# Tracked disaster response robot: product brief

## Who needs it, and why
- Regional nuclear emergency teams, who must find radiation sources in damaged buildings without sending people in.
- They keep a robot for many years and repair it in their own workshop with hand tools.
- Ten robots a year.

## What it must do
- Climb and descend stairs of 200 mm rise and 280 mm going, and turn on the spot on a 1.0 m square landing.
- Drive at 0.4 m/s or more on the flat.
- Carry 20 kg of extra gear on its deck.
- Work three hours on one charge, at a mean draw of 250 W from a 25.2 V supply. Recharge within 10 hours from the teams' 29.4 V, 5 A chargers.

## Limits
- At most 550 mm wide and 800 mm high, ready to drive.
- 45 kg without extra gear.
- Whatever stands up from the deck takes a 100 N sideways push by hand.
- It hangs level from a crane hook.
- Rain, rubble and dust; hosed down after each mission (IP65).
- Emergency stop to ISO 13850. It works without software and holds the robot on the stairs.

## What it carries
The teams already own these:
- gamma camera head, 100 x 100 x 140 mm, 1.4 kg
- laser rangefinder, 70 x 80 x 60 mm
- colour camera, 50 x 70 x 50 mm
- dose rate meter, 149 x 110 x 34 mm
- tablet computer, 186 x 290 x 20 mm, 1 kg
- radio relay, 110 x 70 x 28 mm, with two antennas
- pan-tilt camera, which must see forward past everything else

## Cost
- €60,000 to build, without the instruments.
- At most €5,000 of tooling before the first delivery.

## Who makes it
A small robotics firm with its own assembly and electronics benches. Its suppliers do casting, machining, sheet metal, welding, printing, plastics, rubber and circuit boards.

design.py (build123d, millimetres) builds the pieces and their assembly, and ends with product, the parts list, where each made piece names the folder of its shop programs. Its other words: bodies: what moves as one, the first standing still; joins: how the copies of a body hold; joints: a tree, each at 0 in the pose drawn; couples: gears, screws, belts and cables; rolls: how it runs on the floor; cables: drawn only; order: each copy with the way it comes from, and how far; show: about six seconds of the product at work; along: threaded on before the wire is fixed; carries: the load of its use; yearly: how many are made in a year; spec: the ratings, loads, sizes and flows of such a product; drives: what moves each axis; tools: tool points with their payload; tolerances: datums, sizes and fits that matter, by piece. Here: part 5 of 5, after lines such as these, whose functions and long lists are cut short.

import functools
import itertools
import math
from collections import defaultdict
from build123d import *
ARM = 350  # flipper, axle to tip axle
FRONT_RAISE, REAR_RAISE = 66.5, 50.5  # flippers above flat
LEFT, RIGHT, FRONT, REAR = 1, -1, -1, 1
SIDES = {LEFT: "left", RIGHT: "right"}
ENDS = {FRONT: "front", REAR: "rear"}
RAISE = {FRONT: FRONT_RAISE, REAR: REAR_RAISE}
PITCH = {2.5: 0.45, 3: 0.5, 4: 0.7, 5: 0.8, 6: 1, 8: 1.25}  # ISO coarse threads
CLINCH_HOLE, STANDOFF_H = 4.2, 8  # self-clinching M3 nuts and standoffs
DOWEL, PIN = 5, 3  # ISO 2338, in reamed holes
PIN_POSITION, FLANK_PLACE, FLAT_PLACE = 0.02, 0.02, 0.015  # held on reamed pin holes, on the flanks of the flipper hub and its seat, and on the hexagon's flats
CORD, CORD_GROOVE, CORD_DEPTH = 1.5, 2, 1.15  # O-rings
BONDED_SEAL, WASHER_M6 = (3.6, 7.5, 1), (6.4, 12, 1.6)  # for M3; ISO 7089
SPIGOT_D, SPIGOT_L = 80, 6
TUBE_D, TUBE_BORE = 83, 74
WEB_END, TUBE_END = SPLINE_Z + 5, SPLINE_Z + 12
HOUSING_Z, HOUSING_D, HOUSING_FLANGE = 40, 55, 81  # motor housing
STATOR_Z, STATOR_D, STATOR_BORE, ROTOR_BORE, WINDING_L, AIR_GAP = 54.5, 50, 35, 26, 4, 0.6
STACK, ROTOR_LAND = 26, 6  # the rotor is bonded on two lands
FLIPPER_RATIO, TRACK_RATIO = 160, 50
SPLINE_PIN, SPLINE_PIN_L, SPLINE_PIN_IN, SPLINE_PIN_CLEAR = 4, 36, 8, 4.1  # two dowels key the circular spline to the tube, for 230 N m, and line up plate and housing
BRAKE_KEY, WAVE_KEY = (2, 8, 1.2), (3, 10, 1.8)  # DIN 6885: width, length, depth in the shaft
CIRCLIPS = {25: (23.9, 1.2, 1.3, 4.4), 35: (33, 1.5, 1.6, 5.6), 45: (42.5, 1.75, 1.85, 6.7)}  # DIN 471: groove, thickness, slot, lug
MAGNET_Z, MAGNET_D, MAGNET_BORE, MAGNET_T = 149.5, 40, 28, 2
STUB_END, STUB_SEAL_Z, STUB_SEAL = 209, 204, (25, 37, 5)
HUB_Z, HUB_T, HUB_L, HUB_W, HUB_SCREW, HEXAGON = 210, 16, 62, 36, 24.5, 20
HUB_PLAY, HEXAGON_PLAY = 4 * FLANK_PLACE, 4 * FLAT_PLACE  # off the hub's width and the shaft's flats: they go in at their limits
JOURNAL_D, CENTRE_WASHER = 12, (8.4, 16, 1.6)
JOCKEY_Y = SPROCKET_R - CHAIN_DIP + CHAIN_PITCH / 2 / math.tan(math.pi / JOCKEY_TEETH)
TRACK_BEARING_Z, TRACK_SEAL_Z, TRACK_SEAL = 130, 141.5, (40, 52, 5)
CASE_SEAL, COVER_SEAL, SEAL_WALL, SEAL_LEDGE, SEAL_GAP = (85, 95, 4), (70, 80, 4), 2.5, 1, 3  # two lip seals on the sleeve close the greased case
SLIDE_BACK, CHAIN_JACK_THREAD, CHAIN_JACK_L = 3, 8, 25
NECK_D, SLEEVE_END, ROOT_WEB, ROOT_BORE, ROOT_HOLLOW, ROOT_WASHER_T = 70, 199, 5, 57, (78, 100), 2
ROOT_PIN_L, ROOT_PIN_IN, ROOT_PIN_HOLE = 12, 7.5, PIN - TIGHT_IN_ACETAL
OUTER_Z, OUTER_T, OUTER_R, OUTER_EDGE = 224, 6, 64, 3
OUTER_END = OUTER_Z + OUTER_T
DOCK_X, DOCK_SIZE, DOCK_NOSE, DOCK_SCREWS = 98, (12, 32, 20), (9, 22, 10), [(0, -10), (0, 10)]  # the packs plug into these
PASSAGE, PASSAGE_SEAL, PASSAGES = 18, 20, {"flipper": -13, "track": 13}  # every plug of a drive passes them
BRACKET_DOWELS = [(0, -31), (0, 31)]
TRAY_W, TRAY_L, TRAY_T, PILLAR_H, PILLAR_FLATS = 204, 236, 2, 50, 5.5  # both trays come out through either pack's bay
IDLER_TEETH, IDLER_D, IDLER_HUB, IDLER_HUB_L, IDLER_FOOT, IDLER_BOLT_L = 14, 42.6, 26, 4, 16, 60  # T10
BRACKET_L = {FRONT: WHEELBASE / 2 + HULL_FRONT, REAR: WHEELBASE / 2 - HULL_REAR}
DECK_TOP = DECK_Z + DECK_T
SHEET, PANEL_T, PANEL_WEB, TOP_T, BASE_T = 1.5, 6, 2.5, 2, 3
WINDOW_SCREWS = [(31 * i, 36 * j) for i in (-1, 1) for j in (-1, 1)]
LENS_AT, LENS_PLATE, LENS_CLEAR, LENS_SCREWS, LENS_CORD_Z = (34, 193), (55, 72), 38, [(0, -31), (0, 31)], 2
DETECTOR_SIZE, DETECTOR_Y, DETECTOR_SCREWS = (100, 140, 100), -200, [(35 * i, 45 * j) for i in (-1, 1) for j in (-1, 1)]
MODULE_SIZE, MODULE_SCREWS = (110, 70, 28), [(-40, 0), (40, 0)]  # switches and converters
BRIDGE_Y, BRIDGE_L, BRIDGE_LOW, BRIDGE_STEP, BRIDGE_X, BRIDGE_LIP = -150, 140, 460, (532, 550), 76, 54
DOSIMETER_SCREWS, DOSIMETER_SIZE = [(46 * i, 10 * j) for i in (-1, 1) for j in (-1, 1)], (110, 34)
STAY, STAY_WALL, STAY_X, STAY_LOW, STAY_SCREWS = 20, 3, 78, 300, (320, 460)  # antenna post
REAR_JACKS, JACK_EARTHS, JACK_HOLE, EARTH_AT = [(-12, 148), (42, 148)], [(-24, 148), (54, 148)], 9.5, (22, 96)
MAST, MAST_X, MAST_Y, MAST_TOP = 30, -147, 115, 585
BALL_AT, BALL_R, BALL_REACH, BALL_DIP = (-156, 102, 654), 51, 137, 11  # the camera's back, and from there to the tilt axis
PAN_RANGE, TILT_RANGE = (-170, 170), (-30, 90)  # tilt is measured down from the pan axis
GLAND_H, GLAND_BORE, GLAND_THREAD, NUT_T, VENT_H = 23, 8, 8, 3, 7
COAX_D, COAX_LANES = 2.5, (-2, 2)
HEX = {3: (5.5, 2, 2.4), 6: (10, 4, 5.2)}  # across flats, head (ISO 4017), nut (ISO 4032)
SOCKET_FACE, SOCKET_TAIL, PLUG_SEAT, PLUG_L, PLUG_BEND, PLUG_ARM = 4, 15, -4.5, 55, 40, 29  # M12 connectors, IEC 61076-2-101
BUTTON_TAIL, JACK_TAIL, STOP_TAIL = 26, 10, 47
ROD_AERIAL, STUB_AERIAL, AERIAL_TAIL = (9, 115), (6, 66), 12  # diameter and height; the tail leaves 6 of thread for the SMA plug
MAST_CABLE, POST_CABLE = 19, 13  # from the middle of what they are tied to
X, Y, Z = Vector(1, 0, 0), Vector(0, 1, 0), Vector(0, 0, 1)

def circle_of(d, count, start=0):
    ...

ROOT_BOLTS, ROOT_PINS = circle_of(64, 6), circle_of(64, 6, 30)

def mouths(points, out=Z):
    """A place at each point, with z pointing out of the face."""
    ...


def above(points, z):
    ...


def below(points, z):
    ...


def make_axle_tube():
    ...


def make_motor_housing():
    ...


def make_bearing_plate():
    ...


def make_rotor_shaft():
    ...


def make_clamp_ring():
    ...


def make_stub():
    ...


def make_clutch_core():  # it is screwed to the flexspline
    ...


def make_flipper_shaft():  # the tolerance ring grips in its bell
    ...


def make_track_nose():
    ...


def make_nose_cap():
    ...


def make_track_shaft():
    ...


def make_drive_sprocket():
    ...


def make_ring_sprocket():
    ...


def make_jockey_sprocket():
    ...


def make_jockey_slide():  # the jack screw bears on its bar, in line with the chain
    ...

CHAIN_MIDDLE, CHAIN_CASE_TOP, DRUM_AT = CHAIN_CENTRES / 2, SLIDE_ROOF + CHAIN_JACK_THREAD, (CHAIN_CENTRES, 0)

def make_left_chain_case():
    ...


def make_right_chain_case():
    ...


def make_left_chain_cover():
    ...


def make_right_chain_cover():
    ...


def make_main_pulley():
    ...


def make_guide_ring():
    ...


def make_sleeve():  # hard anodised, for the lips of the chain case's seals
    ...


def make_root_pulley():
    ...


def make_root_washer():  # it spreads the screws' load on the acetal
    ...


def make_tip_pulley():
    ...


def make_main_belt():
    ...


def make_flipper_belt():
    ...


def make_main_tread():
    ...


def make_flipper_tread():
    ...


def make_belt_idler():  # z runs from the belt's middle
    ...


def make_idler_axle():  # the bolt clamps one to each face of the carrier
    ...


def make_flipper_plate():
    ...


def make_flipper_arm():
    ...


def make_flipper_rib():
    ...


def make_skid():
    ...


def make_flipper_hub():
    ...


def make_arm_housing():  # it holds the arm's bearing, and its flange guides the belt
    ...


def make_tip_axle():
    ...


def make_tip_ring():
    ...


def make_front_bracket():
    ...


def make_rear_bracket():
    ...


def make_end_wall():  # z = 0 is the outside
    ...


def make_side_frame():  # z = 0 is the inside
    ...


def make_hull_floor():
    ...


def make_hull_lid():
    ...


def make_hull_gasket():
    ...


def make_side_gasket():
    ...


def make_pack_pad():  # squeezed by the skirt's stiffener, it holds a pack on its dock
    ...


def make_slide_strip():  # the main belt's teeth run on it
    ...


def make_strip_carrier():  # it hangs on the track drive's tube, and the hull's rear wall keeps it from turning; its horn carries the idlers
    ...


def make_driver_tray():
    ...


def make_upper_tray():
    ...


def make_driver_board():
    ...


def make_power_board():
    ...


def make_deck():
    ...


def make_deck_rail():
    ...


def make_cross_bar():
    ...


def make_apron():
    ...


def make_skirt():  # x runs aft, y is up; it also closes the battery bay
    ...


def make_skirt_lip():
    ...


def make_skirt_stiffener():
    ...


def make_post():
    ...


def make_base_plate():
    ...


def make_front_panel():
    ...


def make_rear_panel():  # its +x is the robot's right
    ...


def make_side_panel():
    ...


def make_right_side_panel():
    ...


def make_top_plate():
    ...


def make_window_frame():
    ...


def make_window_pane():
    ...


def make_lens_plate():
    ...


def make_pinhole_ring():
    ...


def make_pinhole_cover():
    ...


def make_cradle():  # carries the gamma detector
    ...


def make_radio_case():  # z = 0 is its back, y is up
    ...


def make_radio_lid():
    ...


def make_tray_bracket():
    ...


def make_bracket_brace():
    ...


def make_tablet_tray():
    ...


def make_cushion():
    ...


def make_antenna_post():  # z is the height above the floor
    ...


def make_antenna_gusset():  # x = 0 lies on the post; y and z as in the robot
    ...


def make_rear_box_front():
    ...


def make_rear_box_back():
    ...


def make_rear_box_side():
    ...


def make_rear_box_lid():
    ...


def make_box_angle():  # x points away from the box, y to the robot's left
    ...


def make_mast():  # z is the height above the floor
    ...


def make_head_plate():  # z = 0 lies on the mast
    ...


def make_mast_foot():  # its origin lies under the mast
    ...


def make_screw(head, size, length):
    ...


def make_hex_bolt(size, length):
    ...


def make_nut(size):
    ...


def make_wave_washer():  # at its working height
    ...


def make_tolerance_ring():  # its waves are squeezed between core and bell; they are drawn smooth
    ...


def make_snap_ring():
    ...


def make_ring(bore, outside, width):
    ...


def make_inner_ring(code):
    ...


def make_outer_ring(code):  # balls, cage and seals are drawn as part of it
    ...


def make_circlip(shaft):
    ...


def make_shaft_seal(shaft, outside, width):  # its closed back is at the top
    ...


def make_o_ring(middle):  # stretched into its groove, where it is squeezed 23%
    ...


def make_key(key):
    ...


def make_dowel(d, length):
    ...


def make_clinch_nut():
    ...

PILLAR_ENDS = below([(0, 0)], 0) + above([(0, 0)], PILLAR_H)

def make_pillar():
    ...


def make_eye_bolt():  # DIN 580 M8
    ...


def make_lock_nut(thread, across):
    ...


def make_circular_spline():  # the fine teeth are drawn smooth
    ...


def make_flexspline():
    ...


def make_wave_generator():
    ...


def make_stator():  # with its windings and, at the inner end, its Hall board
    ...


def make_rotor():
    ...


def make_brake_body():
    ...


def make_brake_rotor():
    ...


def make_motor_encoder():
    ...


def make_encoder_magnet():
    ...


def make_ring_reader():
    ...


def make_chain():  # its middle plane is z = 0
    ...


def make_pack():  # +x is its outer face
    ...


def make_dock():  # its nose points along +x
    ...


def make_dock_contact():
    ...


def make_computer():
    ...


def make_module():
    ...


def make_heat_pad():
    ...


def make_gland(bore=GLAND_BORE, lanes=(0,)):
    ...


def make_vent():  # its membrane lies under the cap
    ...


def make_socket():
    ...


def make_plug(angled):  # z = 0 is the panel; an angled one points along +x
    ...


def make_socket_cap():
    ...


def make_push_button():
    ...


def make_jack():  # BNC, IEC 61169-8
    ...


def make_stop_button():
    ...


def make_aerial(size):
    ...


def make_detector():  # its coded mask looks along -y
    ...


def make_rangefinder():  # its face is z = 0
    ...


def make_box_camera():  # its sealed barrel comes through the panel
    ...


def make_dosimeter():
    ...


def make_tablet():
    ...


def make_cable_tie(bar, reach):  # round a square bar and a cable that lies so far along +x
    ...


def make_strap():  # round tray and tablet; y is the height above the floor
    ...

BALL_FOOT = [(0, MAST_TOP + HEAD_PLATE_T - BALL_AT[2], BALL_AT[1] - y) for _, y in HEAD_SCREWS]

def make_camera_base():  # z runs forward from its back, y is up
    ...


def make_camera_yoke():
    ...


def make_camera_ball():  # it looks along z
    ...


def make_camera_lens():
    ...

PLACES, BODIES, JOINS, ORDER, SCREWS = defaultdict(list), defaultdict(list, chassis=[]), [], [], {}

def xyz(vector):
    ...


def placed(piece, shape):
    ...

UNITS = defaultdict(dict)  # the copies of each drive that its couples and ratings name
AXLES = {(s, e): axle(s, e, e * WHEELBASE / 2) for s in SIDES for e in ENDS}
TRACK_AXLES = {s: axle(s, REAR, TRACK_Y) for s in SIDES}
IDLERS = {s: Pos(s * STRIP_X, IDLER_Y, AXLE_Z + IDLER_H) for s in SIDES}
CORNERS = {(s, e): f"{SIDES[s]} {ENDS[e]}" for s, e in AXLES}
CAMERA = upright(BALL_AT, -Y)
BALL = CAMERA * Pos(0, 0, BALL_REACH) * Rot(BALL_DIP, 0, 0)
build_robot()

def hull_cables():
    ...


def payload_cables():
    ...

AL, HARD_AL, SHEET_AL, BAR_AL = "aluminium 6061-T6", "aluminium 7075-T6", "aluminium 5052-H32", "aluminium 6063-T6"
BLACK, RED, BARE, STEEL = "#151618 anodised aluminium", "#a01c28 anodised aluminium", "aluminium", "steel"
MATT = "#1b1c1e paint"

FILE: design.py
MADE = [  # material, finish, pieces
    (AL, BLACK, "Axle tube", "Main pulley", "Guide ring", "Arm housing", "Front bracket", "Rear bracket", "End wall", "Side frame", "Deck rail", "Cross bar", "Bracket brace",
     "Left chain case", "Right chain case", "Left chain cover", "Right chain cover", "Strip carrier"),
    (AL, "#151618 hard anodised aluminium", "Sleeve"),
    (AL, MATT, "Deck", "Base plate", "Front panel", "Rear panel", "Top plate", "Rear box front", "Rear box back", "Rear box lid"),
    (SHEET_AL, MATT, "Hull floor", "Hull lid", "Skirt", "Apron", "Side panel", "Right side panel", "Rear box side", "Tray bracket", "Tablet tray"),
    (HARD_AL, RED, "Flipper plate", "Flipper arm"),
    (AL, RED, "Flipper rib", "Tip ring"),
    (AL, BARE, "Motor housing", "Bearing plate", "Pinhole ring", "Radio case", "Radio lid", "Mast foot", "Head plate", "Skirt stiffener", "Jockey slide"),
    (AL, "anodised aluminium", "Post"),
    (HARD_AL, "anodised aluminium", "Stub", "Track nose", "Nose cap", "Tip axle", "Idler axle", "Flipper hub"),
    (SHEET_AL, BARE, "Driver tray", "Upper tray", "Cradle", "Antenna gusset", "Box angle", "Root washer"),
    (SHEET_AL, "#55585e paint", "Window frame", "Lens plate"),
    (BAR_AL, BARE, "Mast", "Antenna post"),
    ("steel C45", STEEL, "Rotor shaft"),
    ("stainless steel 420", "stainless steel", "Flipper shaft", "Track shaft", "Clutch core"),  # bar quenched and tempered to 800 MPa
    ("alloy steel 42CrMo4", "zinc steel", "Drive sprocket", "Ring sprocket", "Jockey sprocket"),
    ("stainless steel 304", "stainless steel", "Clamp ring"),
    ("acetal (POM)", "black plastic", "Root pulley", "Tip pulley", "Belt idler", "Pinhole cover"),
    ("HDPE", "#e6e6e8 plastic", "Skid", "Slide strip"),
    ("acrylic", "clear", "Window pane"),
    ("rubber NR", "#69686e rubber", "Main tread", "Flipper tread"),
    ("rubber EPDM", "#69686e rubber", "Skirt lip"),
    ("foam", "black foam", "Hull gasket", "Side gasket", "Pack pad", "Cushion"),  # closed-cell EPDM
    ("FR4", "green", "Driver board", "Power board"),
]


def thread(male, d, pitch, start, end):
    return {"male": male, "d": d, "pitch": pitch, "from": xyz(start), "to": xyz(end)}


def tapped(places, size, depth):
    return [thread(False, size, PITCH[size], place.position, (place * Pos(0, 0, -depth)).position) for place in places]


def unit(name, material, finish, grams, threads=None, **more):
    return {"bought": name, "material": material, "finish": finish, "grams": grams, **({"threads": threads} if threads else {}), **more}


def barrel(d, pitch, length):
    return [thread(True, d, pitch, (0, 0, 0), (0, 0, -length))]


def lock_nut(name, d, pitch, grams):
    return unit(name, "brass", "nickel", grams, [thread(False, d, pitch, (0, 0, 0), (0, 0, -NUT_T))])


def drive_units(kind, ratio, torque, winding):
    reducer = f"strain wave reducer, cup type, size 20, keyed hub, 16 holes of which two reamed {SPLINE_PIN} H7, ratio {ratio}, rated {torque} N m"
    motor = f"frameless torque motor {STATOR_D} x {STACK}, bore {ROTOR_BORE}, 0.7 N m, 24 V, wound for {winding} N m/A, with Hall sensors"
    return {f"{kind} circular spline": unit(reducer, "cast iron", "grey steel", 130), f"{kind} flexspline": unit(reducer, "alloy steel", "bright steel", 56),
            f"{kind} wave generator": unit(reducer, "bearing steel", "bright steel", 84),
            f"{kind} stator": unit(motor, "laminated steel and copper", "copper", 175), f"{kind} rotor": unit(motor, "steel with neodymium magnets", "nickel", 81)}


def bearing_units(code, name, inner, outer):
    return {f"Bearing {code} inner ring": unit(name, "bearing steel", "ground steel", inner), f"Bearing {code} outer ring": unit(name, "bearing steel", "ground steel", outer)}


def module(name, grams):
    return unit(name, "aluminium", "grey paint", grams, tapped(below(MODULE_SCREWS, 0), 3, 8))


def connector(kind, socket, *plugs):
    """An M12 panel socket, and its cable plugs by piece and shape."""
    code, rating = kind
    return {socket: unit(f"M12 panel socket, {code}, {rating}", "brass", "nickel", 21, [*barrel(16, 1.5, SOCKET_TAIL), thread(False, 12, 1, (0, 0, SOCKET_FACE), (0, 0, PLUG_SEAT - 0.5))]),
            **{plug: unit(f"M12 cable plug, {code}, {way}, {rating}", "pa66", "dark grey plastic", 23, PLUG_THREAD) for plug, way in plugs}}


PLUG_THREAD = [thread(True, 12, 1, (0, 0, SOCKET_FACE), (0, 0, PLUG_SEAT))]
CLASSES = {"Cap screw M5x12": "12.9", "Cap screw M3x35": "12.9", "Button screw M5x12": "10.9", "Button screw M3x12": "10.9"}  # their clamping carries the drives' torque
CLASS_FINISH = {"10.9": "zinc steel", "12.9": "blackened steel"}  # plating would embrittle the harder ones, which lie inside the sealed cartridges
DOCK = "blind-mate battery connector, 2 poles, 60 V 40 A, floating contacts"
BRAKE, PTZ = "spring-applied holding brake 0.75 N m, 24 V, bore 6, 46 x 27, flange", "pan-tilt servo camera, PoE 13 W"
MOTOR_ENCODER, RING_ENCODER = "magnetic encoder kit for a 6 mm shaft, 1024 steps, 5 V", "magnetic encoder ring and reader 40, bore 28, absolute 18 bit"
BOUGHT = {
    # Every screw in metal goes in with medium thread locker, which the joins leave out
    **{piece: {"bought": f"{name} {CLASSES[piece]}", "finish": CLASS_FINISH[CLASSES[piece]]} if piece in CLASSES else {"bought": name, "finish": "stainless steel"} for piece, name in SCREWS.items()},
    **{f"Bearing {code} {ring} ring": {"bought": f"BEARING {code}"} for code in ("6800", "6801", "6804", "6805") for ring in ("inner", "outer")},
    **bearing_units("RB3510", "crossed roller bearing 35 x 60 x 10, split outer ring, preloaded, 7.6 kN", 52, 78),
    **bearing_units("6714", "thin section bearing 70 x 85 x 7, radial, 6 kN, sealed", 30, 42),
    **bearing_units("6809", "thin section bearing 45 x 58 x 7, radial, 5.3 kN, sealed", 16, 22),
    **bearing_units("6816", "thin section bearing 80 x 100 x 10, radial, 15 kN, sealed", 63, 89),
    **{f"Circlip {d}": unit(f"shaft circlip DIN 471 {d} x {t}, groove {groove} x {slot}", "spring steel", "blackened spring steel", round(d * d * t / 450, 1), flexible=True) for d, (groove, t, slot, _) in CIRCLIPS.items()},
    **drive_units("Flipper", FLIPPER_RATIO, 52, 0.13),  # the high-torque series: 120 N m to start and stop, 191 N m in a shock
    **drive_units("Track", TRACK_RATIO, 25, 0.047),
    "Brake": unit(BRAKE, "mild steel S235", "zinc steel", 190), "Brake disc": unit(BRAKE, "aluminium with linings", "black linings", 13),
    "Motor encoder": unit(MOTOR_ENCODER, "pa66", "black plastic", 9), "Encoder magnet": unit(MOTOR_ENCODER, "brass", "nickel", 2),
    "Ring encoder reader": unit(RING_ENCODER, "FR4", "green", 9), "Ring encoder magnet": unit(RING_ENCODER, "steel", "nickel", 10),
    "Flipper seal": unit("rotary shaft seal 25 x 37 x 5, type A, nbr", "rubber", "black rubber", 7), "Track seal": unit("rotary shaft seal 40 x 52 x 5, type A, nbr", "rubber", "black rubber", 9),
    "Chain case seal": unit("rotary shaft seal 85 x 95 x 4, springless, for grease, nbr", "rubber", "black rubber", 11),
    "Chain cover seal": unit("rotary shaft seal 70 x 80 x 4, springless, for grease, nbr", "rubber", "black rubber", 9),
    "Bonded seal": unit("bonded seal M3, 3.6 x 7.5 x 1, nitrile", "stainless steel 304", "stainless steel", 0.2),
    "Vent": unit("screw-in pressure vent M16 x 1.5, PTFE membrane, with its O-ring, IP68", "pa6", "black plastic", 3, barrel(16, 1.5, GLAND_THREAD)),
    "Tube O-ring": {"bought": "ORING 77x1.5"}, "Output O-ring": {"bought": "ORING 71x1.5"}, "Passage O-ring": {"bought": "ORING 20x1.5"}, "Lens O-ring": {"bought": "ORING 35x1.5"},
    "Brake key": unit("parallel key DIN6885 A 2 x 2 x 8, steel C45", "steel C45", STEEL, 0.2), "Wave generator key": unit("parallel key DIN6885 A 3 x 3 x 10, steel C45", "steel C45", STEEL, 0.7),
    "End washer": unit("large washer M3, 12 x 1, zinc steel", "steel", "zinc steel", 0.8),
    "Wave washer": unit("wave spring washer for bearing 626, 18.6 x 15.3 x 0.25, 25 N", "spring steel", "blackened spring steel", 0.172, flexible=True),
    "Tolerance ring": unit("tolerance ring 35 x 37 x 14, waves inward, for a slip torque of 150 N m", "stainless spring steel 301", "stainless steel", 6),
    "Snap ring": unit("snap ring for bores SB 37, 2.3 x 1.5, groove 38.2 x 1.6", "spring steel", "blackened spring steel", 2.9, flexible=True),
    "Spline dowel": {"bought": f"ISO2338 {SPLINE_PIN}x{SPLINE_PIN_L}"}, "Root pin": {"bought": f"ISO2338 {PIN}x{ROOT_PIN_L}"},
    "Centre washer": {"bought": "ISO7089 M8", "finish": "stainless steel"}, "Idler washer": {"bought": "ISO7089 M6", "finish": "stainless steel"},
    **{f"Hexagon screw M6x{length}": {"bought": f"ISO4017 M6x{length}", "finish": "stainless steel"} for length in (CHAIN_JACK_L, IDLER_BOLT_L)},
    **{f"Nut M{size}": {"bought": f"ISO4032 M{size}", "finish": "stainless steel"} for size in HEX},
    "Heat pad": unit("thermal gap pad 48 x 12 x 7, 5 W/m K, insulating", "silicone", "grey rubber", 12),
    "Dowel": {"bought": "ISO2338 5x12"}, "Standoff": {"bought": "STANDOFF M3x8"}, "Clinch nut": {"bought": "CLINCH M3"},
    "Pillar": unit(f"hexagon standoff M3 x {PILLAR_H}, female-female, 5.5 across flats, brass", "brass", "brass", 10.38, tapped(PILLAR_ENDS, 3, 8)),
    "Eye bolt": unit("eye bolt DIN580 M8, 140 kg, steel C15E, zinc-plated", "forged steel C15E", "zinc steel", 47, barrel(8, 1.25, 13)),
    "Chain": unit("roller chain 06B-1, simplex, 56 pitches, riveted endless, nickel-plated", "steel", "nickel", 219),
    "Main belt": unit("timing belt T10, 50 wide, endless, 1440 long, 144 teeth", "rubber", "#69686e rubber", 350, flexible=True),
    "Flipper belt": unit("timing belt T10, 40 wide, endless, 1080 long, 108 teeth", "rubber", "#69686e rubber", 210, flexible=True),
    "Battery pack": unit("lithium-ion battery pack 25.2 V, 17.5 Ah, 30 A, with protection board and thermistor", "abs", "blue plastic", 1900),
    "Pack dock": unit(DOCK, "pa66", "black plastic", 11, tapped(below(DOCK_SCREWS, 0), 3, 8)), "Dock contact": unit(DOCK, "brass", "gold", 3),
    "Lead sleeve": unit("silicone sleeving 3.3 x 2.2, 31 long", "silicone", "black rubber", 0.2),
    **{f"{bar} tie": unit("cable tie 3.6 x 200", "pa66", "black plastic", 0.6, flexible=True) for bar in ("Mast", "Post")},
    "Control computer": unit("single-board computer with terminated CAN, Ethernet and inertial sensor, 12 V 10 W", "aluminium", "black paint", 130),
    "Payload supply": module("DC-DC converter 24 V to 12 V and 48 V, 120 W, with stop-loop terminals", 280),
    "Network switch": module("PoE network switch, 5 ports, 48 V 20 W", 210),
    "Sensor hub": module("sensor interface with Ethernet, 12 V 8 W", 190),
    "Radio relay": module("wireless LAN relay 2.4 and 4.9 GHz, 12 V 10 W", 210),
    "Gamma detector": unit("coded-mask gamma camera head, CdTe, 12 V 6 W", "aluminium", "grey paint", 1400, tapped(below(DETECTOR_SCREWS, 0), 4, 9)),
    "Rangefinder": unit("laser rangefinder, 12 V 4 W", "abs", "#5a6088 plastic", 230, tapped(above(WINDOW_SCREWS, 0), 3, 8)),
    "Box camera": unit("colour network camera, 12 V 3 W", "aluminium", "black paint", 140, tapped(above(LENS_SCREWS, 0), 3, 8)),
    "Dosimeter": unit("dose rate meter with Ethernet, PoE 2 W", "abs", "black plastic", 380, tapped([p for s in SIDES for p in mouths([(s * (BRIDGE_X - SHEET), y, h) for y, h in DOSIMETER_SCREWS], X * s)], 3, 8)),
    "Tablet": unit("rugged tablet computer, 10 inch, 12 V 15 W", "abs", "#b9bbc2 plastic", 1000),
    "Strap": unit("hook and loop strap 25 x 500", "webbing", "black fabric", 9, flexible=True),
    "Camera base": unit(PTZ, "abs", "white plastic", 260, tapped(mouths(BALL_FOOT, -Y), 4, 10)),
    "Camera yoke": unit(PTZ, "abs", "white plastic", 190), "Camera ball": unit(PTZ, "abs", "white plastic", 230), "Camera lens": unit(PTZ, "glass", "black plastic", 15),
    "Rod antenna": unit("rod antenna 2.4 GHz, bulkhead SMA", "abs", "white plastic", 20, barrel(6.35, 0.7, AERIAL_TAIL)),
    "Stub antenna": unit("rod antenna 4.9 GHz, bulkhead SMA", "abs", "dark grey plastic", 10, barrel(6.35, 0.7, AERIAL_TAIL)),
    "Antenna nut": lock_nut("SMA panel nut 1/4-36", 6.35, 0.7, 0.6),
    "Cable gland": unit("nylon cable gland M16 x 1.5 with dome nut, for 4 to 8 mm, IP68", "pa6", "light grey plastic", 6.4, barrel(16, 1.5, GLAND_THREAD)),
    "Twin gland": unit("nylon cable gland M16 x 1.5 with dome nut, seal with two holes for 2 to 3 mm, IP68", "pa6", "light grey plastic", 6.4, barrel(16, 1.5, GLAND_THREAD)),
    "Lock nut M16": lock_nut("lock nut M16 x 1.5, 19 across flats", 16, 1.5, 2.8),
    **connector(("A-coded, 8 poles", "60 V 2 A"), "Socket", ("Angled plug", "angled")),
    **connector(("T-coded, 4 poles", "63 V 12 A"), "Payload socket", ("Straight plug", "straight")),
    **connector(("B-coded, 5 poles", "60 V 4 A"), "Loop socket", ("Loop plug", "angled")),
    **connector(("L-coded, 4 poles", "63 V 16 A"), "Power socket", ("Power plug", "angled")),
    "Socket cap": unit("M12 sealing cap for a panel socket, IP67", "pa66", "black plastic", 3, PLUG_THREAD),
    "Push button": unit("sealed latching push button, 16 mm hole, 48 V 3 A", "stainless steel 304", "stainless steel", 16, barrel(16, 1, 15)),
    "Release button": unit("sealed momentary push button, 16 mm hole, 48 V 3 A", "stainless steel 304", "stainless steel", 16, barrel(16, 1, 15)),
    "Button nut": lock_nut("panel nut M16 x 1, 18 across flats", 16, 1, 2.4),
    "Coaxial jack": unit("BNC bulkhead socket, 50 ohm", "brass", "nickel", 9, barrel(JACK_HOLE - 0.1, 0.8, JACK_TAIL)),
    "Jack nut": lock_nut("BNC panel nut 3/8-32", JACK_HOLE - 0.1, 0.8, 1.5),
    "Stop button": unit("emergency stop button 22 mm, 40 mm head, twist release, 2 NC", "pa6", "red plastic", 56, barrel(22, 1.5, 13)),
    "Stop button nut": lock_nut("panel nut M22 x 1.5", 22, 1.5, 4),
}


# ================================================================ what is held closer than ISO 2768-mK
def pin_holes(points, d):
    return [{"at": xyz(p), "d": d, "size": "H7", "position": PIN_POSITION} for p in points]


def flats(across, count, z, place):
    return [{"at": xyz((x, y, z)), "place": place} for x, y in circle_of(across, count, 90)]


CLOSE = {
    "Sleeve": pin_holes([(*p, SLEEVE_END - 1) for p in ROOT_PINS], PIN),
    "Root pulley": pin_holes([(*p, SLEEVE_END + 1) for p in ROOT_PINS], ROOT_PIN_HOLE),
    "End wall": pin_holes([(*p, 1) for p in BRACKET_DOWELS], DOWEL),
    **{f"{end.title()} bracket": pin_holes([(BRACKET_L[e] - 1, h, x) for x, h in BRACKET_DOWELS], DOWEL) for e, end in ENDS.items()},
    "Flipper shaft": flats(HEXAGON - HEXAGON_PLAY, 6, HUB_Z + HUB_T / 2, FLAT_PLACE),
    "Flipper hub": flats(HEXAGON, 6, HUB_T / 2, FLAT_PLACE) + flats(HUB_W - HUB_PLAY, 2, HUB_T / 2, FLANK_PLACE),
    "Flipper plate": flats(HUB_W, 2, OUTER_Z + 1, FLANK_PLACE),
}


# ================================================================ motion
def hinge(name, on, frame, axis, **more):
    return {"name": name, "type": "hinge", "on": on, "moves": name, "at": xyz(frame.position), "axis": xyz(axis), **more}


# Power runs from rotor to reducer to chain to drum; the couples name each drive's output as the one that leads
JOINTS, COUPLES, DRIVES = [], [], []
for s, side in SIDES.items():
    track, rear, front = UNITS[f"{side} track"], f"{side} rear drum", f"{side} front drum"
    JOINTS += [hinge(f"{side} track {part}", "chassis", TRACK_AXLES[s], X) for part in ("shaft", "rotor")]
    COUPLES += [{"follows": f"{side} track shaft", "drive": rear, "between": track["sprockets"], "belt": track["chain"]},
                {"follows": f"{side} track rotor", "drive": f"{side} track shaft", "ratio": -TRACK_RATIO, "between": track["reducer"], "unit": True},
                {"follows": front, "drive": rear, "between": [track[FRONT], track[REAR]], "belt": track["belt"]}]
    JOINTS += [hinge(f"{side} jockey", "chassis", TRACK_AXLES[s] * Pos(CHAIN_MIDDLE, s * JOCKEY_Y), X), *[hinge(idler, "chassis", IDLERS[s], X) for idler in track["idlers"]]]
    COUPLES += [{"follows": f"{side} jockey", "drive": rear, "between": [track["jockey"], track["sprockets"][1]], "belt": track["chain"], "crossed": True},
                *[{"follows": idler, "drive": rear, "between": [wheel, track[REAR]], "belt": track["belt"]} for idler, wheel in track["idlers"].items()]]
    DRIVES.append({"joint": rear, "by": track["motor"], "rated": 25, "peak": 50, "speed": 430, "brake": True})
    for e in ENDS:
        corner, name = CORNERS[s, e], f"{CORNERS[s, e]} flipper"
        JOINTS += [hinge(f"{corner} drum", "chassis", AXLES[s, e], X), hinge(f"{name} rotor", "chassis", AXLES[s, e], X * e),
                   hinge(name, "chassis", AXLES[s, e], X * e),  # it turns all round; the controller keeps front and rear apart
                   hinge(f"{corner} tip", name, AXLES[s, e] * Rot(0, 0, s * e * RAISE[e]) * Pos(ARM, 0, 0), X)]
        COUPLES += [{"follows": f"{name} rotor", "drive": name, "ratio": -FLIPPER_RATIO, "between": UNITS[name]["reducer"], "unit": True},
                    {"follows": f"{corner} tip", "drive": f"{corner} drum", "between": UNITS[name]["pulleys"], "belt": UNITS[name]["belt"]}]
        DRIVES.append({"joint": name, "by": UNITS[name]["motor"], "rated": 52, "peak": 120, "speed": 30, "brake": True})  # the reducer's limits, which the motor gives at 4 A and 9 A
JOINTS += [hinge("camera yoke", "chassis", CAMERA, -Y, range=list(PAN_RANGE)), hinge("camera ball", "camera yoke", BALL, X, range=[end - BALL_DIP for end in TILT_RANGE])]
DRIVES += [{"joint": joint, "by": by, "rated": 0.5, "peak": 1, "speed": 60} for joint, by in (("camera yoke", ["Camera base-1", "Camera yoke-1"]), ("camera ball", ["Camera yoke-1", "Camera ball-1"]))]


def flippers(front, rear):
    """Joint values for flippers that stand so far above flat."""
    return {f"{CORNERS[s, e]} flipper": (front if e == FRONT else rear) - RAISE[e] for s, e in AXLES}


if __name__ == "__main__":
    assembly = Compound(children=[
        *placed("End wall", make_end_wall()),  # End wall
        *placed("Side frame", make_side_frame()),  # Side frame
        *placed("Front bracket", make_front_bracket()),  # Front bracket
        *placed("Rear bracket", make_rear_bracket()),  # Rear bracket
        *placed("Track nose", make_track_nose()),  # Track nose
        *placed("Nose cap", make_nose_cap()),  # Nose cap
        *placed("Track shaft", make_track_shaft()),  # Track shaft
        *placed("Clamp ring", make_clamp_ring()),  # Clamp ring
        *placed("Axle tube", make_axle_tube()),  # Axle tube
        *placed("Rotor shaft", make_rotor_shaft()),  # Rotor shaft
        *placed("Bearing plate", make_bearing_plate()),  # Bearing plate
        *placed("Motor housing", make_motor_housing()),  # Motor housing
        *placed("Stub", make_stub()),  # Stub
        *placed("Flipper shaft", make_flipper_shaft()),  # Flipper shaft
        *placed("Driver tray", make_driver_tray()),  # Driver tray
        *placed("Driver board", make_driver_board()),  # Driver board
        *placed("Upper tray", make_upper_tray()),  # Upper tray
        *placed("Power board", make_power_board()),  # Power board
        *placed("Hull floor", make_hull_floor()),  # Hull floor
        *placed("Hull gasket", make_hull_gasket()),  # Hull gasket
        *placed("Hull lid", make_hull_lid()),  # Hull lid

        *placed("Slide strip", make_slide_strip()),  # Slide strip
        *placed("Strip carrier", make_strip_carrier()),  # Strip carrier
        *placed("Main pulley", make_main_pulley()),  # Main pulley
        *placed("Guide ring", make_guide_ring()),  # Guide ring
        *placed("Main tread", make_main_tread()),  # Main tread
        *placed("Sleeve", make_sleeve()),  # Sleeve
        *placed("Idler axle", make_idler_axle()),  # Idler axle
        *placed("Belt idler", make_belt_idler()),  # Belt idler
        *placed("Left chain case", make_left_chain_case()),  # Left chain case
        *placed("Right chain case", make_right_chain_case()),  # Right chain case
        *placed("Drive sprocket", make_drive_sprocket()),  # Drive sprocket
        *placed("Ring sprocket", make_ring_sprocket()),  # Ring sprocket
        *placed("Jockey slide", make_jockey_slide()),  # Jockey slide
        *placed("Jockey sprocket", make_jockey_sprocket()),  # Jockey sprocket
        *placed("Left chain cover", make_left_chain_cover()),  # Left chain cover
        *placed("Right chain cover", make_right_chain_cover()),  # Right chain cover
        *placed("Pack pad", make_pack_pad()),  # Pack pad
        *placed("Deck", make_deck()),  # Deck
        *placed("Deck rail", make_deck_rail()),  # Deck rail
        *placed("Cross bar", make_cross_bar()),  # Cross bar
        *placed("Post", make_post()),  # Post
        *placed("Mast foot", make_mast_foot()),  # Mast foot
        *placed("Rear box front", make_rear_box_front()),  # Rear box front
        *placed("Rear box back", make_rear_box_back()),  # Rear box back
        *placed("Rear box side", make_rear_box_side()),  # Rear box side
        *placed("Rear box lid", make_rear_box_lid()),  # Rear box lid
        *placed("Box angle", make_box_angle()),  # Box angle
        *placed("Apron", make_apron()),  # Apron
        *placed("Side gasket", make_side_gasket()),  # Side gasket
        *placed("Skirt", make_skirt()),  # Skirt
        *placed("Skirt lip", make_skirt_lip()),  # Skirt lip
        *placed("Skirt stiffener", make_skirt_stiffener()),  # Skirt stiffener
        *placed("Flipper arm", make_flipper_arm()),  # Flipper arm
        *placed("Arm housing", make_arm_housing()),  # Arm housing
        *placed("Flipper rib", make_flipper_rib()),  # Flipper rib
        *placed("Skid", make_skid()),  # Skid
        *placed("Tip axle", make_tip_axle()),  # Tip axle
        *placed("Tip pulley", make_tip_pulley()),  # Tip pulley
        *placed("Tip ring", make_tip_ring()),  # Tip ring
        *placed("Root pulley", make_root_pulley()),  # Root pulley
        *placed("Root washer", make_root_washer()),  # Root washer
        *placed("Flipper hub", make_flipper_hub()),  # Flipper hub
        *placed("Clutch core", make_clutch_core()),  # Clutch core
        *placed("Flipper tread", make_flipper_tread()),  # Flipper tread
        *placed("Flipper plate", make_flipper_plate()),  # Flipper plate
        *placed("Base plate", make_base_plate()),  # Base plate
        *placed("Cradle", make_cradle()),  # Cradle
        *placed("Front panel", make_front_panel()),  # Front panel
        *placed("Pinhole cover", make_pinhole_cover()),  # Pinhole cover
        *placed("Pinhole ring", make_pinhole_ring()),  # Pinhole ring
        *placed("Window pane", make_window_pane()),  # Window pane
        *placed("Window frame", make_window_frame()),  # Window frame
        *placed("Lens plate", make_lens_plate()),  # Lens plate
        *placed("Rear panel", make_rear_panel()),  # Rear panel
        *placed("Side panel", make_side_panel()),  # Side panel
        *placed("Right side panel", make_right_side_panel()),  # Right side panel
        *placed("Radio case", make_radio_case()),  # Radio case
        *placed("Radio lid", make_radio_lid()),  # Radio lid
        *placed("Top plate", make_top_plate()),  # Top plate
        *placed("Tray bracket", make_tray_bracket()),  # Tray bracket
        *placed("Antenna post", make_antenna_post()),  # Antenna post
        *placed("Antenna gusset", make_antenna_gusset()),  # Antenna gusset
        *placed("Bracket brace", make_bracket_brace()),  # Bracket brace
        *placed("Tablet tray", make_tablet_tray()),  # Tablet tray
        *placed("Cushion", make_cushion()),  # Cushion
        *placed("Mast", make_mast()),  # Mast
        *placed("Head plate", make_head_plate()),  # Head plate
        *placed("Dowel", make_dowel(DOWEL, 12)),  # Dowel
        *placed("Spline dowel", make_dowel(SPLINE_PIN, SPLINE_PIN_L)),  # Spline dowel
        *placed("Root pin", make_dowel(PIN, ROOT_PIN_L)),  # Root pin
        *placed("Passage O-ring", make_o_ring(PASSAGE_SEAL + CORD)),  # Passage O-ring
        *placed("Bearing RB3510 inner ring", make_inner_ring("RB3510")),  # Bearing RB3510 inner ring
        *placed("Bearing RB3510 outer ring", make_outer_ring("RB3510")),  # Bearing RB3510 outer ring
        *placed("Track seal", make_shaft_seal(*TRACK_SEAL)),  # Track seal
        *placed("Circlip 35", make_circlip(35)),  # Circlip 35
        *placed("Track flexspline", make_flexspline()),  # Track flexspline
        *placed("Output O-ring", make_o_ring(TUBE_BORE - CORD_DEPTH)),  # Output O-ring
        *placed("Track circular spline", make_circular_spline()),  # Track circular spline
        *placed("Track rotor", make_rotor()),  # Track rotor
        *placed("Bearing 6800 inner ring", make_inner_ring("6800")),  # Bearing 6800 inner ring
        *placed("Bearing 6800 outer ring", make_outer_ring("6800")),  # Bearing 6800 outer ring
        *placed("Bearing 6801 inner ring", make_inner_ring("6801")),  # Bearing 6801 inner ring
        *placed("Bearing 6801 outer ring", make_outer_ring("6801")),  # Bearing 6801 outer ring
        *placed("Brake key", make_key(BRAKE_KEY)),  # Brake key
        *placed("Wave generator key", make_key(WAVE_KEY)),  # Wave generator key
        *placed("Track wave generator", make_wave_generator()),  # Track wave generator
        *placed("End washer", make_ring(3.2, 12, 1)),  # End washer
        *placed("Wave washer", make_wave_washer()),  # Wave washer
        *placed("Track stator", make_stator()),  # Track stator
        *placed("Brake", make_brake_body()),  # Brake
        *placed("Brake disc", make_brake_rotor()),  # Brake disc
        *placed("Encoder magnet", make_encoder_magnet()),  # Encoder magnet
        *placed("Motor encoder", make_motor_encoder()),  # Motor encoder
        *placed("Tube O-ring", make_o_ring(SPIGOT_D - CORD_DEPTH)),  # Tube O-ring
        *placed("Bearing 6805 inner ring", make_inner_ring("6805")),  # Bearing 6805 inner ring
        *placed("Bearing 6805 outer ring", make_outer_ring("6805")),  # Bearing 6805 outer ring
        *placed("Ring encoder reader", make_ring_reader()),  # Ring encoder reader
        *placed("Ring encoder magnet", make_ring(MAGNET_BORE, MAGNET_D, MAGNET_T)),  # Ring encoder magnet
        *placed("Circlip 25", make_circlip(25)),  # Circlip 25
        *placed("Flipper seal", make_shaft_seal(*STUB_SEAL)),  # Flipper seal
        *placed("Flipper flexspline", make_flexspline()),  # Flipper flexspline
        *placed("Flipper circular spline", make_circular_spline()),  # Flipper circular spline
        *placed("Flipper rotor", make_rotor()),  # Flipper rotor
        *placed("Flipper wave generator", make_wave_generator()),  # Flipper wave generator
        *placed("Flipper stator", make_stator()),  # Flipper stator
        *placed("Standoff", make_ring(3, CLINCH_HOLE, STANDOFF_H)),  # Standoff
        *placed("Heat pad", make_heat_pad()),  # Heat pad
        *placed("Control computer", make_computer()),  # Control computer
        *placed("Pillar", make_pillar()),  # Pillar
        *placed("Cable gland", make_gland()),  # Cable gland
        *placed("Twin gland", make_gland(COAX_D, COAX_LANES)),  # Twin gland
        *placed("Lock nut M16", make_lock_nut(16, 19)),  # Lock nut M16
        *placed("Bearing 6816 inner ring", make_inner_ring("6816")),  # Bearing 6816 inner ring
        *placed("Bearing 6816 outer ring", make_outer_ring("6816")),  # Bearing 6816 outer ring
        *placed("Main belt", make_main_belt()),  # Main belt
        *placed("Bearing 6809 inner ring", make_inner_ring("6809")),  # Bearing 6809 inner ring
        *placed("Bearing 6809 outer ring", make_outer_ring("6809")),  # Bearing 6809 outer ring
        *placed("Circlip 45", make_circlip(45)),  # Circlip 45
        *placed("Chain", make_chain()),  # Chain
        *placed("Chain case seal", make_shaft_seal(*CASE_SEAL)),  # Chain case seal
        *placed("Chain cover seal", make_shaft_seal(*COVER_SEAL)),  # Chain cover seal
        *placed("Idler washer", make_ring(*WASHER_M6)),  # Idler washer
        *placed("Bonded seal", make_ring(*BONDED_SEAL)),  # Bonded seal
        *placed("Vent", make_vent()),  # Vent
        *placed("Battery pack", make_pack()),  # Battery pack
        *placed("Pack dock", make_dock()),  # Pack dock
        *placed("Dock contact", make_dock_contact()),  # Dock contact
        *placed("Lead sleeve", make_ring(2.2, 3.3, WEB_END - HOUSING_FLANGE + 2)),  # Lead sleeve
        *placed("Mast tie", make_cable_tie(MAST, MAST_CABLE)),  # Mast tie
        *placed("Post tie", make_cable_tie(STAY, POST_CABLE)),  # Post tie
        *placed("Coaxial jack", make_jack()),  # Coaxial jack
        *placed("Jack nut", make_lock_nut(JACK_HOLE - 0.1, 12.7)),  # Jack nut
        *placed("Stop button", make_stop_button()),  # Stop button
        *placed("Stop button nut", make_lock_nut(22, 27)),  # Stop button nut
        *placed("Payload supply", make_module()),  # Payload supply
        *placed("Network switch", make_module()),  # Network switch
        *placed("Socket", make_socket()),  # Socket
        *placed("Loop socket", make_socket()),  # Loop socket
        *placed("Power socket", make_socket()),  # Power socket
        *placed("Payload socket", make_socket()),  # Payload socket
        *placed("Socket cap", make_socket_cap()),  # Socket cap
        *placed("Push button", make_push_button()),  # Push button
        *placed("Release button", make_push_button()),  # Release button
        *placed("Button nut", make_lock_nut(16, 18)),  # Button nut
        *placed("Bearing 6804 inner ring", make_inner_ring("6804")),  # Bearing 6804 inner ring
        *placed("Bearing 6804 outer ring", make_outer_ring("6804")),  # Bearing 6804 outer ring
        *placed("Flipper belt", make_flipper_belt()),  # Flipper belt
        *placed("Bearing 6714 inner ring", make_inner_ring("6714")),  # Bearing 6714 inner ring
        *placed("Bearing 6714 outer ring", make_outer_ring("6714")),  # Bearing 6714 outer ring
        *placed("Tolerance ring", make_tolerance_ring()),  # Tolerance ring
        *placed("Snap ring", make_snap_ring()),  # Snap ring
        *placed("Centre washer", make_ring(*CENTRE_WASHER)),  # Centre washer
        *placed("Gamma detector", make_detector()),  # Gamma detector
        *placed("Rangefinder", make_rangefinder()),  # Rangefinder
        *placed("Box camera", make_box_camera()),  # Box camera
        *placed("Lens O-ring", make_o_ring(LENS_CLEAR - CORD_DEPTH)),  # Lens O-ring
        *placed("Sensor hub", make_module()),  # Sensor hub
        *placed("Clinch nut", make_clinch_nut()),  # Clinch nut
        *placed("Radio relay", make_module()),  # Radio relay
        *placed("Eye bolt", make_eye_bolt()),  # Eye bolt
        *placed("Dosimeter", make_dosimeter()),  # Dosimeter
        *placed("Rod antenna", make_aerial(ROD_AERIAL)),  # Rod antenna
        *placed("Antenna nut", make_lock_nut(6.35, 8)),  # Antenna nut
        *placed("Stub antenna", make_aerial(STUB_AERIAL)),  # Stub antenna
        *placed("Tablet", make_tablet()),  # Tablet
        *placed("Strap", make_strap()),  # Strap
        *placed("Camera base", make_camera_base()),  # Camera base
        *placed("Camera yoke", make_camera_yoke()),  # Camera yoke
        *placed("Camera ball", make_camera_ball()),  # Camera ball
        *placed("Camera lens", make_camera_lens()),  # Camera lens
        *placed("Angled plug", make_plug(True)),  # Angled plug
        *placed("Loop plug", make_plug(True)),  # Loop plug
        *placed("Power plug", make_plug(True)),  # Power plug
        *placed("Straight plug", make_plug(False)),  # Straight plug
        *placed("Hexagon screw M6x25", make_hex_bolt(6, CHAIN_JACK_L)),  # Hexagon screw M6x25
        *placed("Hexagon screw M6x60", make_hex_bolt(6, IDLER_BOLT_L)),  # Hexagon screw M6x60
        *placed("Nut M3", make_nut(3)),  # Nut M3
        *placed("Nut M6", make_nut(6)),  # Nut M6
        *placed("Button screw M3x5", make_screw("Button", 3, 5)),  # Button screw M3x5
        *placed("Button screw M3x6", make_screw("Button", 3, 6)),  # Button screw M3x6
        *placed("Button screw M3x8", make_screw("Button", 3, 8)),  # Button screw M3x8
        *placed("Button screw M3x10", make_screw("Button", 3, 10)),  # Button screw M3x10
        *placed("Button screw M3x12", make_screw("Button", 3, 12)),  # Button screw M3x12
        *placed("Button screw M3x14", make_screw("Button", 3, 14)),  # Button screw M3x14
        *placed("Button screw M3x16", make_screw("Button", 3, 16)),  # Button screw M3x16
        *placed("Button screw M4x8", make_screw("Button", 4, 8)),  # Button screw M4x8
        *placed("Button screw M4x12", make_screw("Button", 4, 12)),  # Button screw M4x12
        *placed("Button screw M4x16", make_screw("Button", 4, 16)),  # Button screw M4x16
        *placed("Button screw M5x12", make_screw("Button", 5, 12)),  # Button screw M5x12
        *placed("Button screw M5x25", make_screw("Button", 5, 25)),  # Button screw M5x25
        *placed("Button screw M5x45", make_screw("Button", 5, 45)),  # Button screw M5x45
        *placed("Button screw M6x16", make_screw("Button", 6, 16)),  # Button screw M6x16
        *placed("Button screw M8x12", make_screw("Button", 8, 12)),  # Button screw M8x12
        *placed("Button screw M8x16", make_screw("Button", 8, 16)),  # Button screw M8x16
        *placed("Button screw M8x20", make_screw("Button", 8, 20)),  # Button screw M8x20
        *placed("Cap screw M2.5x8", make_screw("Cap", 2.5, 8)),  # Cap screw M2.5x8
        *placed("Cap screw M3x8", make_screw("Cap", 3, 8)),  # Cap screw M3x8
        *placed("Cap screw M3x14", make_screw("Cap", 3, 14)),  # Cap screw M3x14
        *placed("Cap screw M3x35", make_screw("Cap", 3, 35)),  # Cap screw M3x35
        *placed("Cap screw M4x8", make_screw("Cap", 4, 8)),  # Cap screw M4x8
        *placed("Cap screw M4x16", make_screw("Cap", 4, 16)),  # Cap screw M4x16
        *placed("Cap screw M5x12", make_screw("Cap", 5, 12)),  # Cap screw M5x12
        *placed("Cap screw M5x14", make_screw("Cap", 5, 14)),  # Cap screw M5x14
        *placed("Cap screw M6x25", make_screw("Cap", 6, 25)),  # Cap screw M6x25
        *placed("Flat screw M3x8", make_screw("Flat", 3, 8)),  # Flat screw M3x8
        *placed("Flat screw M3x12", make_screw("Flat", 3, 12)),  # Flat screw M3x12
        *placed("Flat screw M3x16", make_screw("Flat", 3, 16)),  # Flat screw M3x16
        *placed("Flat screw M4x10", make_screw("Flat", 4, 10)),  # Flat screw M4x10
        *placed("Flat screw M4x16", make_screw("Flat", 4, 16)),  # Flat screw M4x16
    ])

product = {
    "name": "Six-track disaster response robot with gamma camera",
    "yearly": 10,
    "pieces": {**{piece: {"folder": piece.lower().replace(" ", "_"), "material": material, "finish": finish} for material, finish, *pieces in MADE for piece in pieces}, **BOUGHT},
    "bodies": dict(BODIES),
    "joins": JOINS,
    "tolerances": {piece: {"general": "ISO 2768-mK", "features": features} for piece, features in CLOSE.items()},
    "joints": JOINTS,
    "couples": COUPLES,
    "drives": DRIVES,
    "rolls": {"along": [0, -1, 0], "wheels": [[f"{side} rear drum", UNITS[f"{side} track"][REAR]] for side in SIDES.values()]},
    "tools": [{"on": "Deck-1", "at": [-60, 60, DECK_TOP], "payload_kg": 20}],
    # Rails: each pack (25.2 V, 29.4 V full) feeds the three drives of its side through its dock, a 30 A fuse and a relay (30 A at 30 V DC); the drives brake back into it.
    #   Two diodes join the packs for the main switch on the power board. Behind that: 25.2 V, 7.5 A, fused, to the payload supply, which gives 12 V, 6 A
    #   and 48 V, 1 A; 25.2 V, 3 A, fused, to the stop loop; LOGIC, 25.2 V, 3 A, fused. LOGIC gives 12 V, 2 A to the computer, and by the yellow cable
    #   5 V, 0.3 A on each driver board for controller, Hall sensors and encoders (0.42 A for all six). So the drivers are awake before their rails are, and stay so in a stop.
    #   A charger (29.4 V, 5 A) at the capped socket of the rear box reaches both packs through a 7.5 A fuse and two diodes, whether the robot is on or off.
    # Each of the six motors (24 V; 15 A, 30 A peak in a track; 4 A, 9 A peak in a flipper): the half bridges of its driver board, three orange cores.
    #   A track's winding has 0.047 N m/A and 18 V at 3,600 rpm. A flipper's has 0.13 N m/A and 11 V at 800 rpm: with 65% in the reducer, 54 N m at 4 A and 122 N m at 9 A.
    #   Each driver has a red and a black core from the power board. The computer shares each side's 30 A between its three drives.
    #   Each driver measures its rail. That gives the pack's charge; and when a full pack takes no more, the driver burns the braking power in the motor's windings.
    # Each brake (24 V, 0.3 A): from SAFE through the low-side switch of its driver board, red cable.
    # Stop button: two contacts. One feeds COIL, for the relays. The other feeds SAFE (yellow, from driver to driver), for all brakes and gate drivers.
    #   So with the button pressed the bridges are off and the brakes shut without software, even while the motors are driven downhill and keep their rails alive.
    #   COIL first charges the unloaded rails (3,960 uF) through 180 ohm: 0.16 A at most, and 4.8 W even into a short. After 4 s they stand within 2 V of the packs, and the
    #   computer closes the relays. A rail that doesn't sink after a stop betrays a welded contact.
    # Release button: while it is held, FREE opens all six brakes without computer or drivers, on packs or charger, so that the robot can be folded and towed.
    # Hall sensors (grey), motor encoders and the flippers' ring encoders (green): inputs of the same board. CAN (violet) links the boards to the computer.
    #   The bus ends in 120 ohm in the computer and on the last driver, the right rear flipper's, whose solder jumper is closed.
    #   A ring encoder sits behind the slip clutch and gives the flipper's true angle; where it and the motor's encoder part, the driver reports a slip.
    #   A drive's plugs pass its bracket's passage one after the other; only the ring encoder's contacts go into their housing after its lead is threaded through the cartridge.
    # Three plugs on the hull's lid part deck and payload from the hull: Ethernet (blue); payload supply, charger and two grounds (black); and the buttons' five cores (yellow).
    #   The last two end on the payload supply's terminals. Power button: between key and ground. The other push button switches the payload's 12 V.
    # Gamma detector, rangefinder, box camera and radio: the sensor hub, which has 12 V by the thick white cable and Ethernet by the blue and the thin white one.
    # Ball camera (light grey) and dosimeter (white): PoE from the network switch. Tablet and both antennas: the radio.
    # The leads of packs, drivers and motors are drawn core by core; the other cables as one sheath, and all without their plugs on the boards
    "cables": [*hull_cables(), *payload_cables()],
    "order": ORDER,
    "show": [{"move": {**flippers(35, 10), "roll": 250}, "seconds": 1.5},
             {"move": {**flippers(2, 2), "roll": 500, "camera yoke": 60, "camera ball": 45}, "seconds": 1.5},
             {"move": {**flippers(95, 80), "roll": 250, "camera yoke": -120, "camera ball": -40}, "seconds": 2},
             {"move": {**flippers(FRONT_RAISE, REAR_RAISE), "roll": 0, "camera yoke": 0, "camera ball": 0}, "seconds": 1.5}],
    "carries": [{"on": ["Deck-1"], "newtons": 200}],
    "spec": {"grams": 45000,
             "size": [2 * OUTER_END, None, None], "volts": 25.2, "watts": 250, "run_hours": 3,
             "loads": [{"joint": "left front flipper", "newton_metres": 120}, {"joint": "left rear drum", "newton_metres": 50},  # the drives' peaks
                       {"on": "Head plate-1", "newtons": 100, "way": [1, 0, 0]}, {"on": "Tablet tray-1", "newtons": 100, "way": [1, 0, 0]}]},  # a hand
}
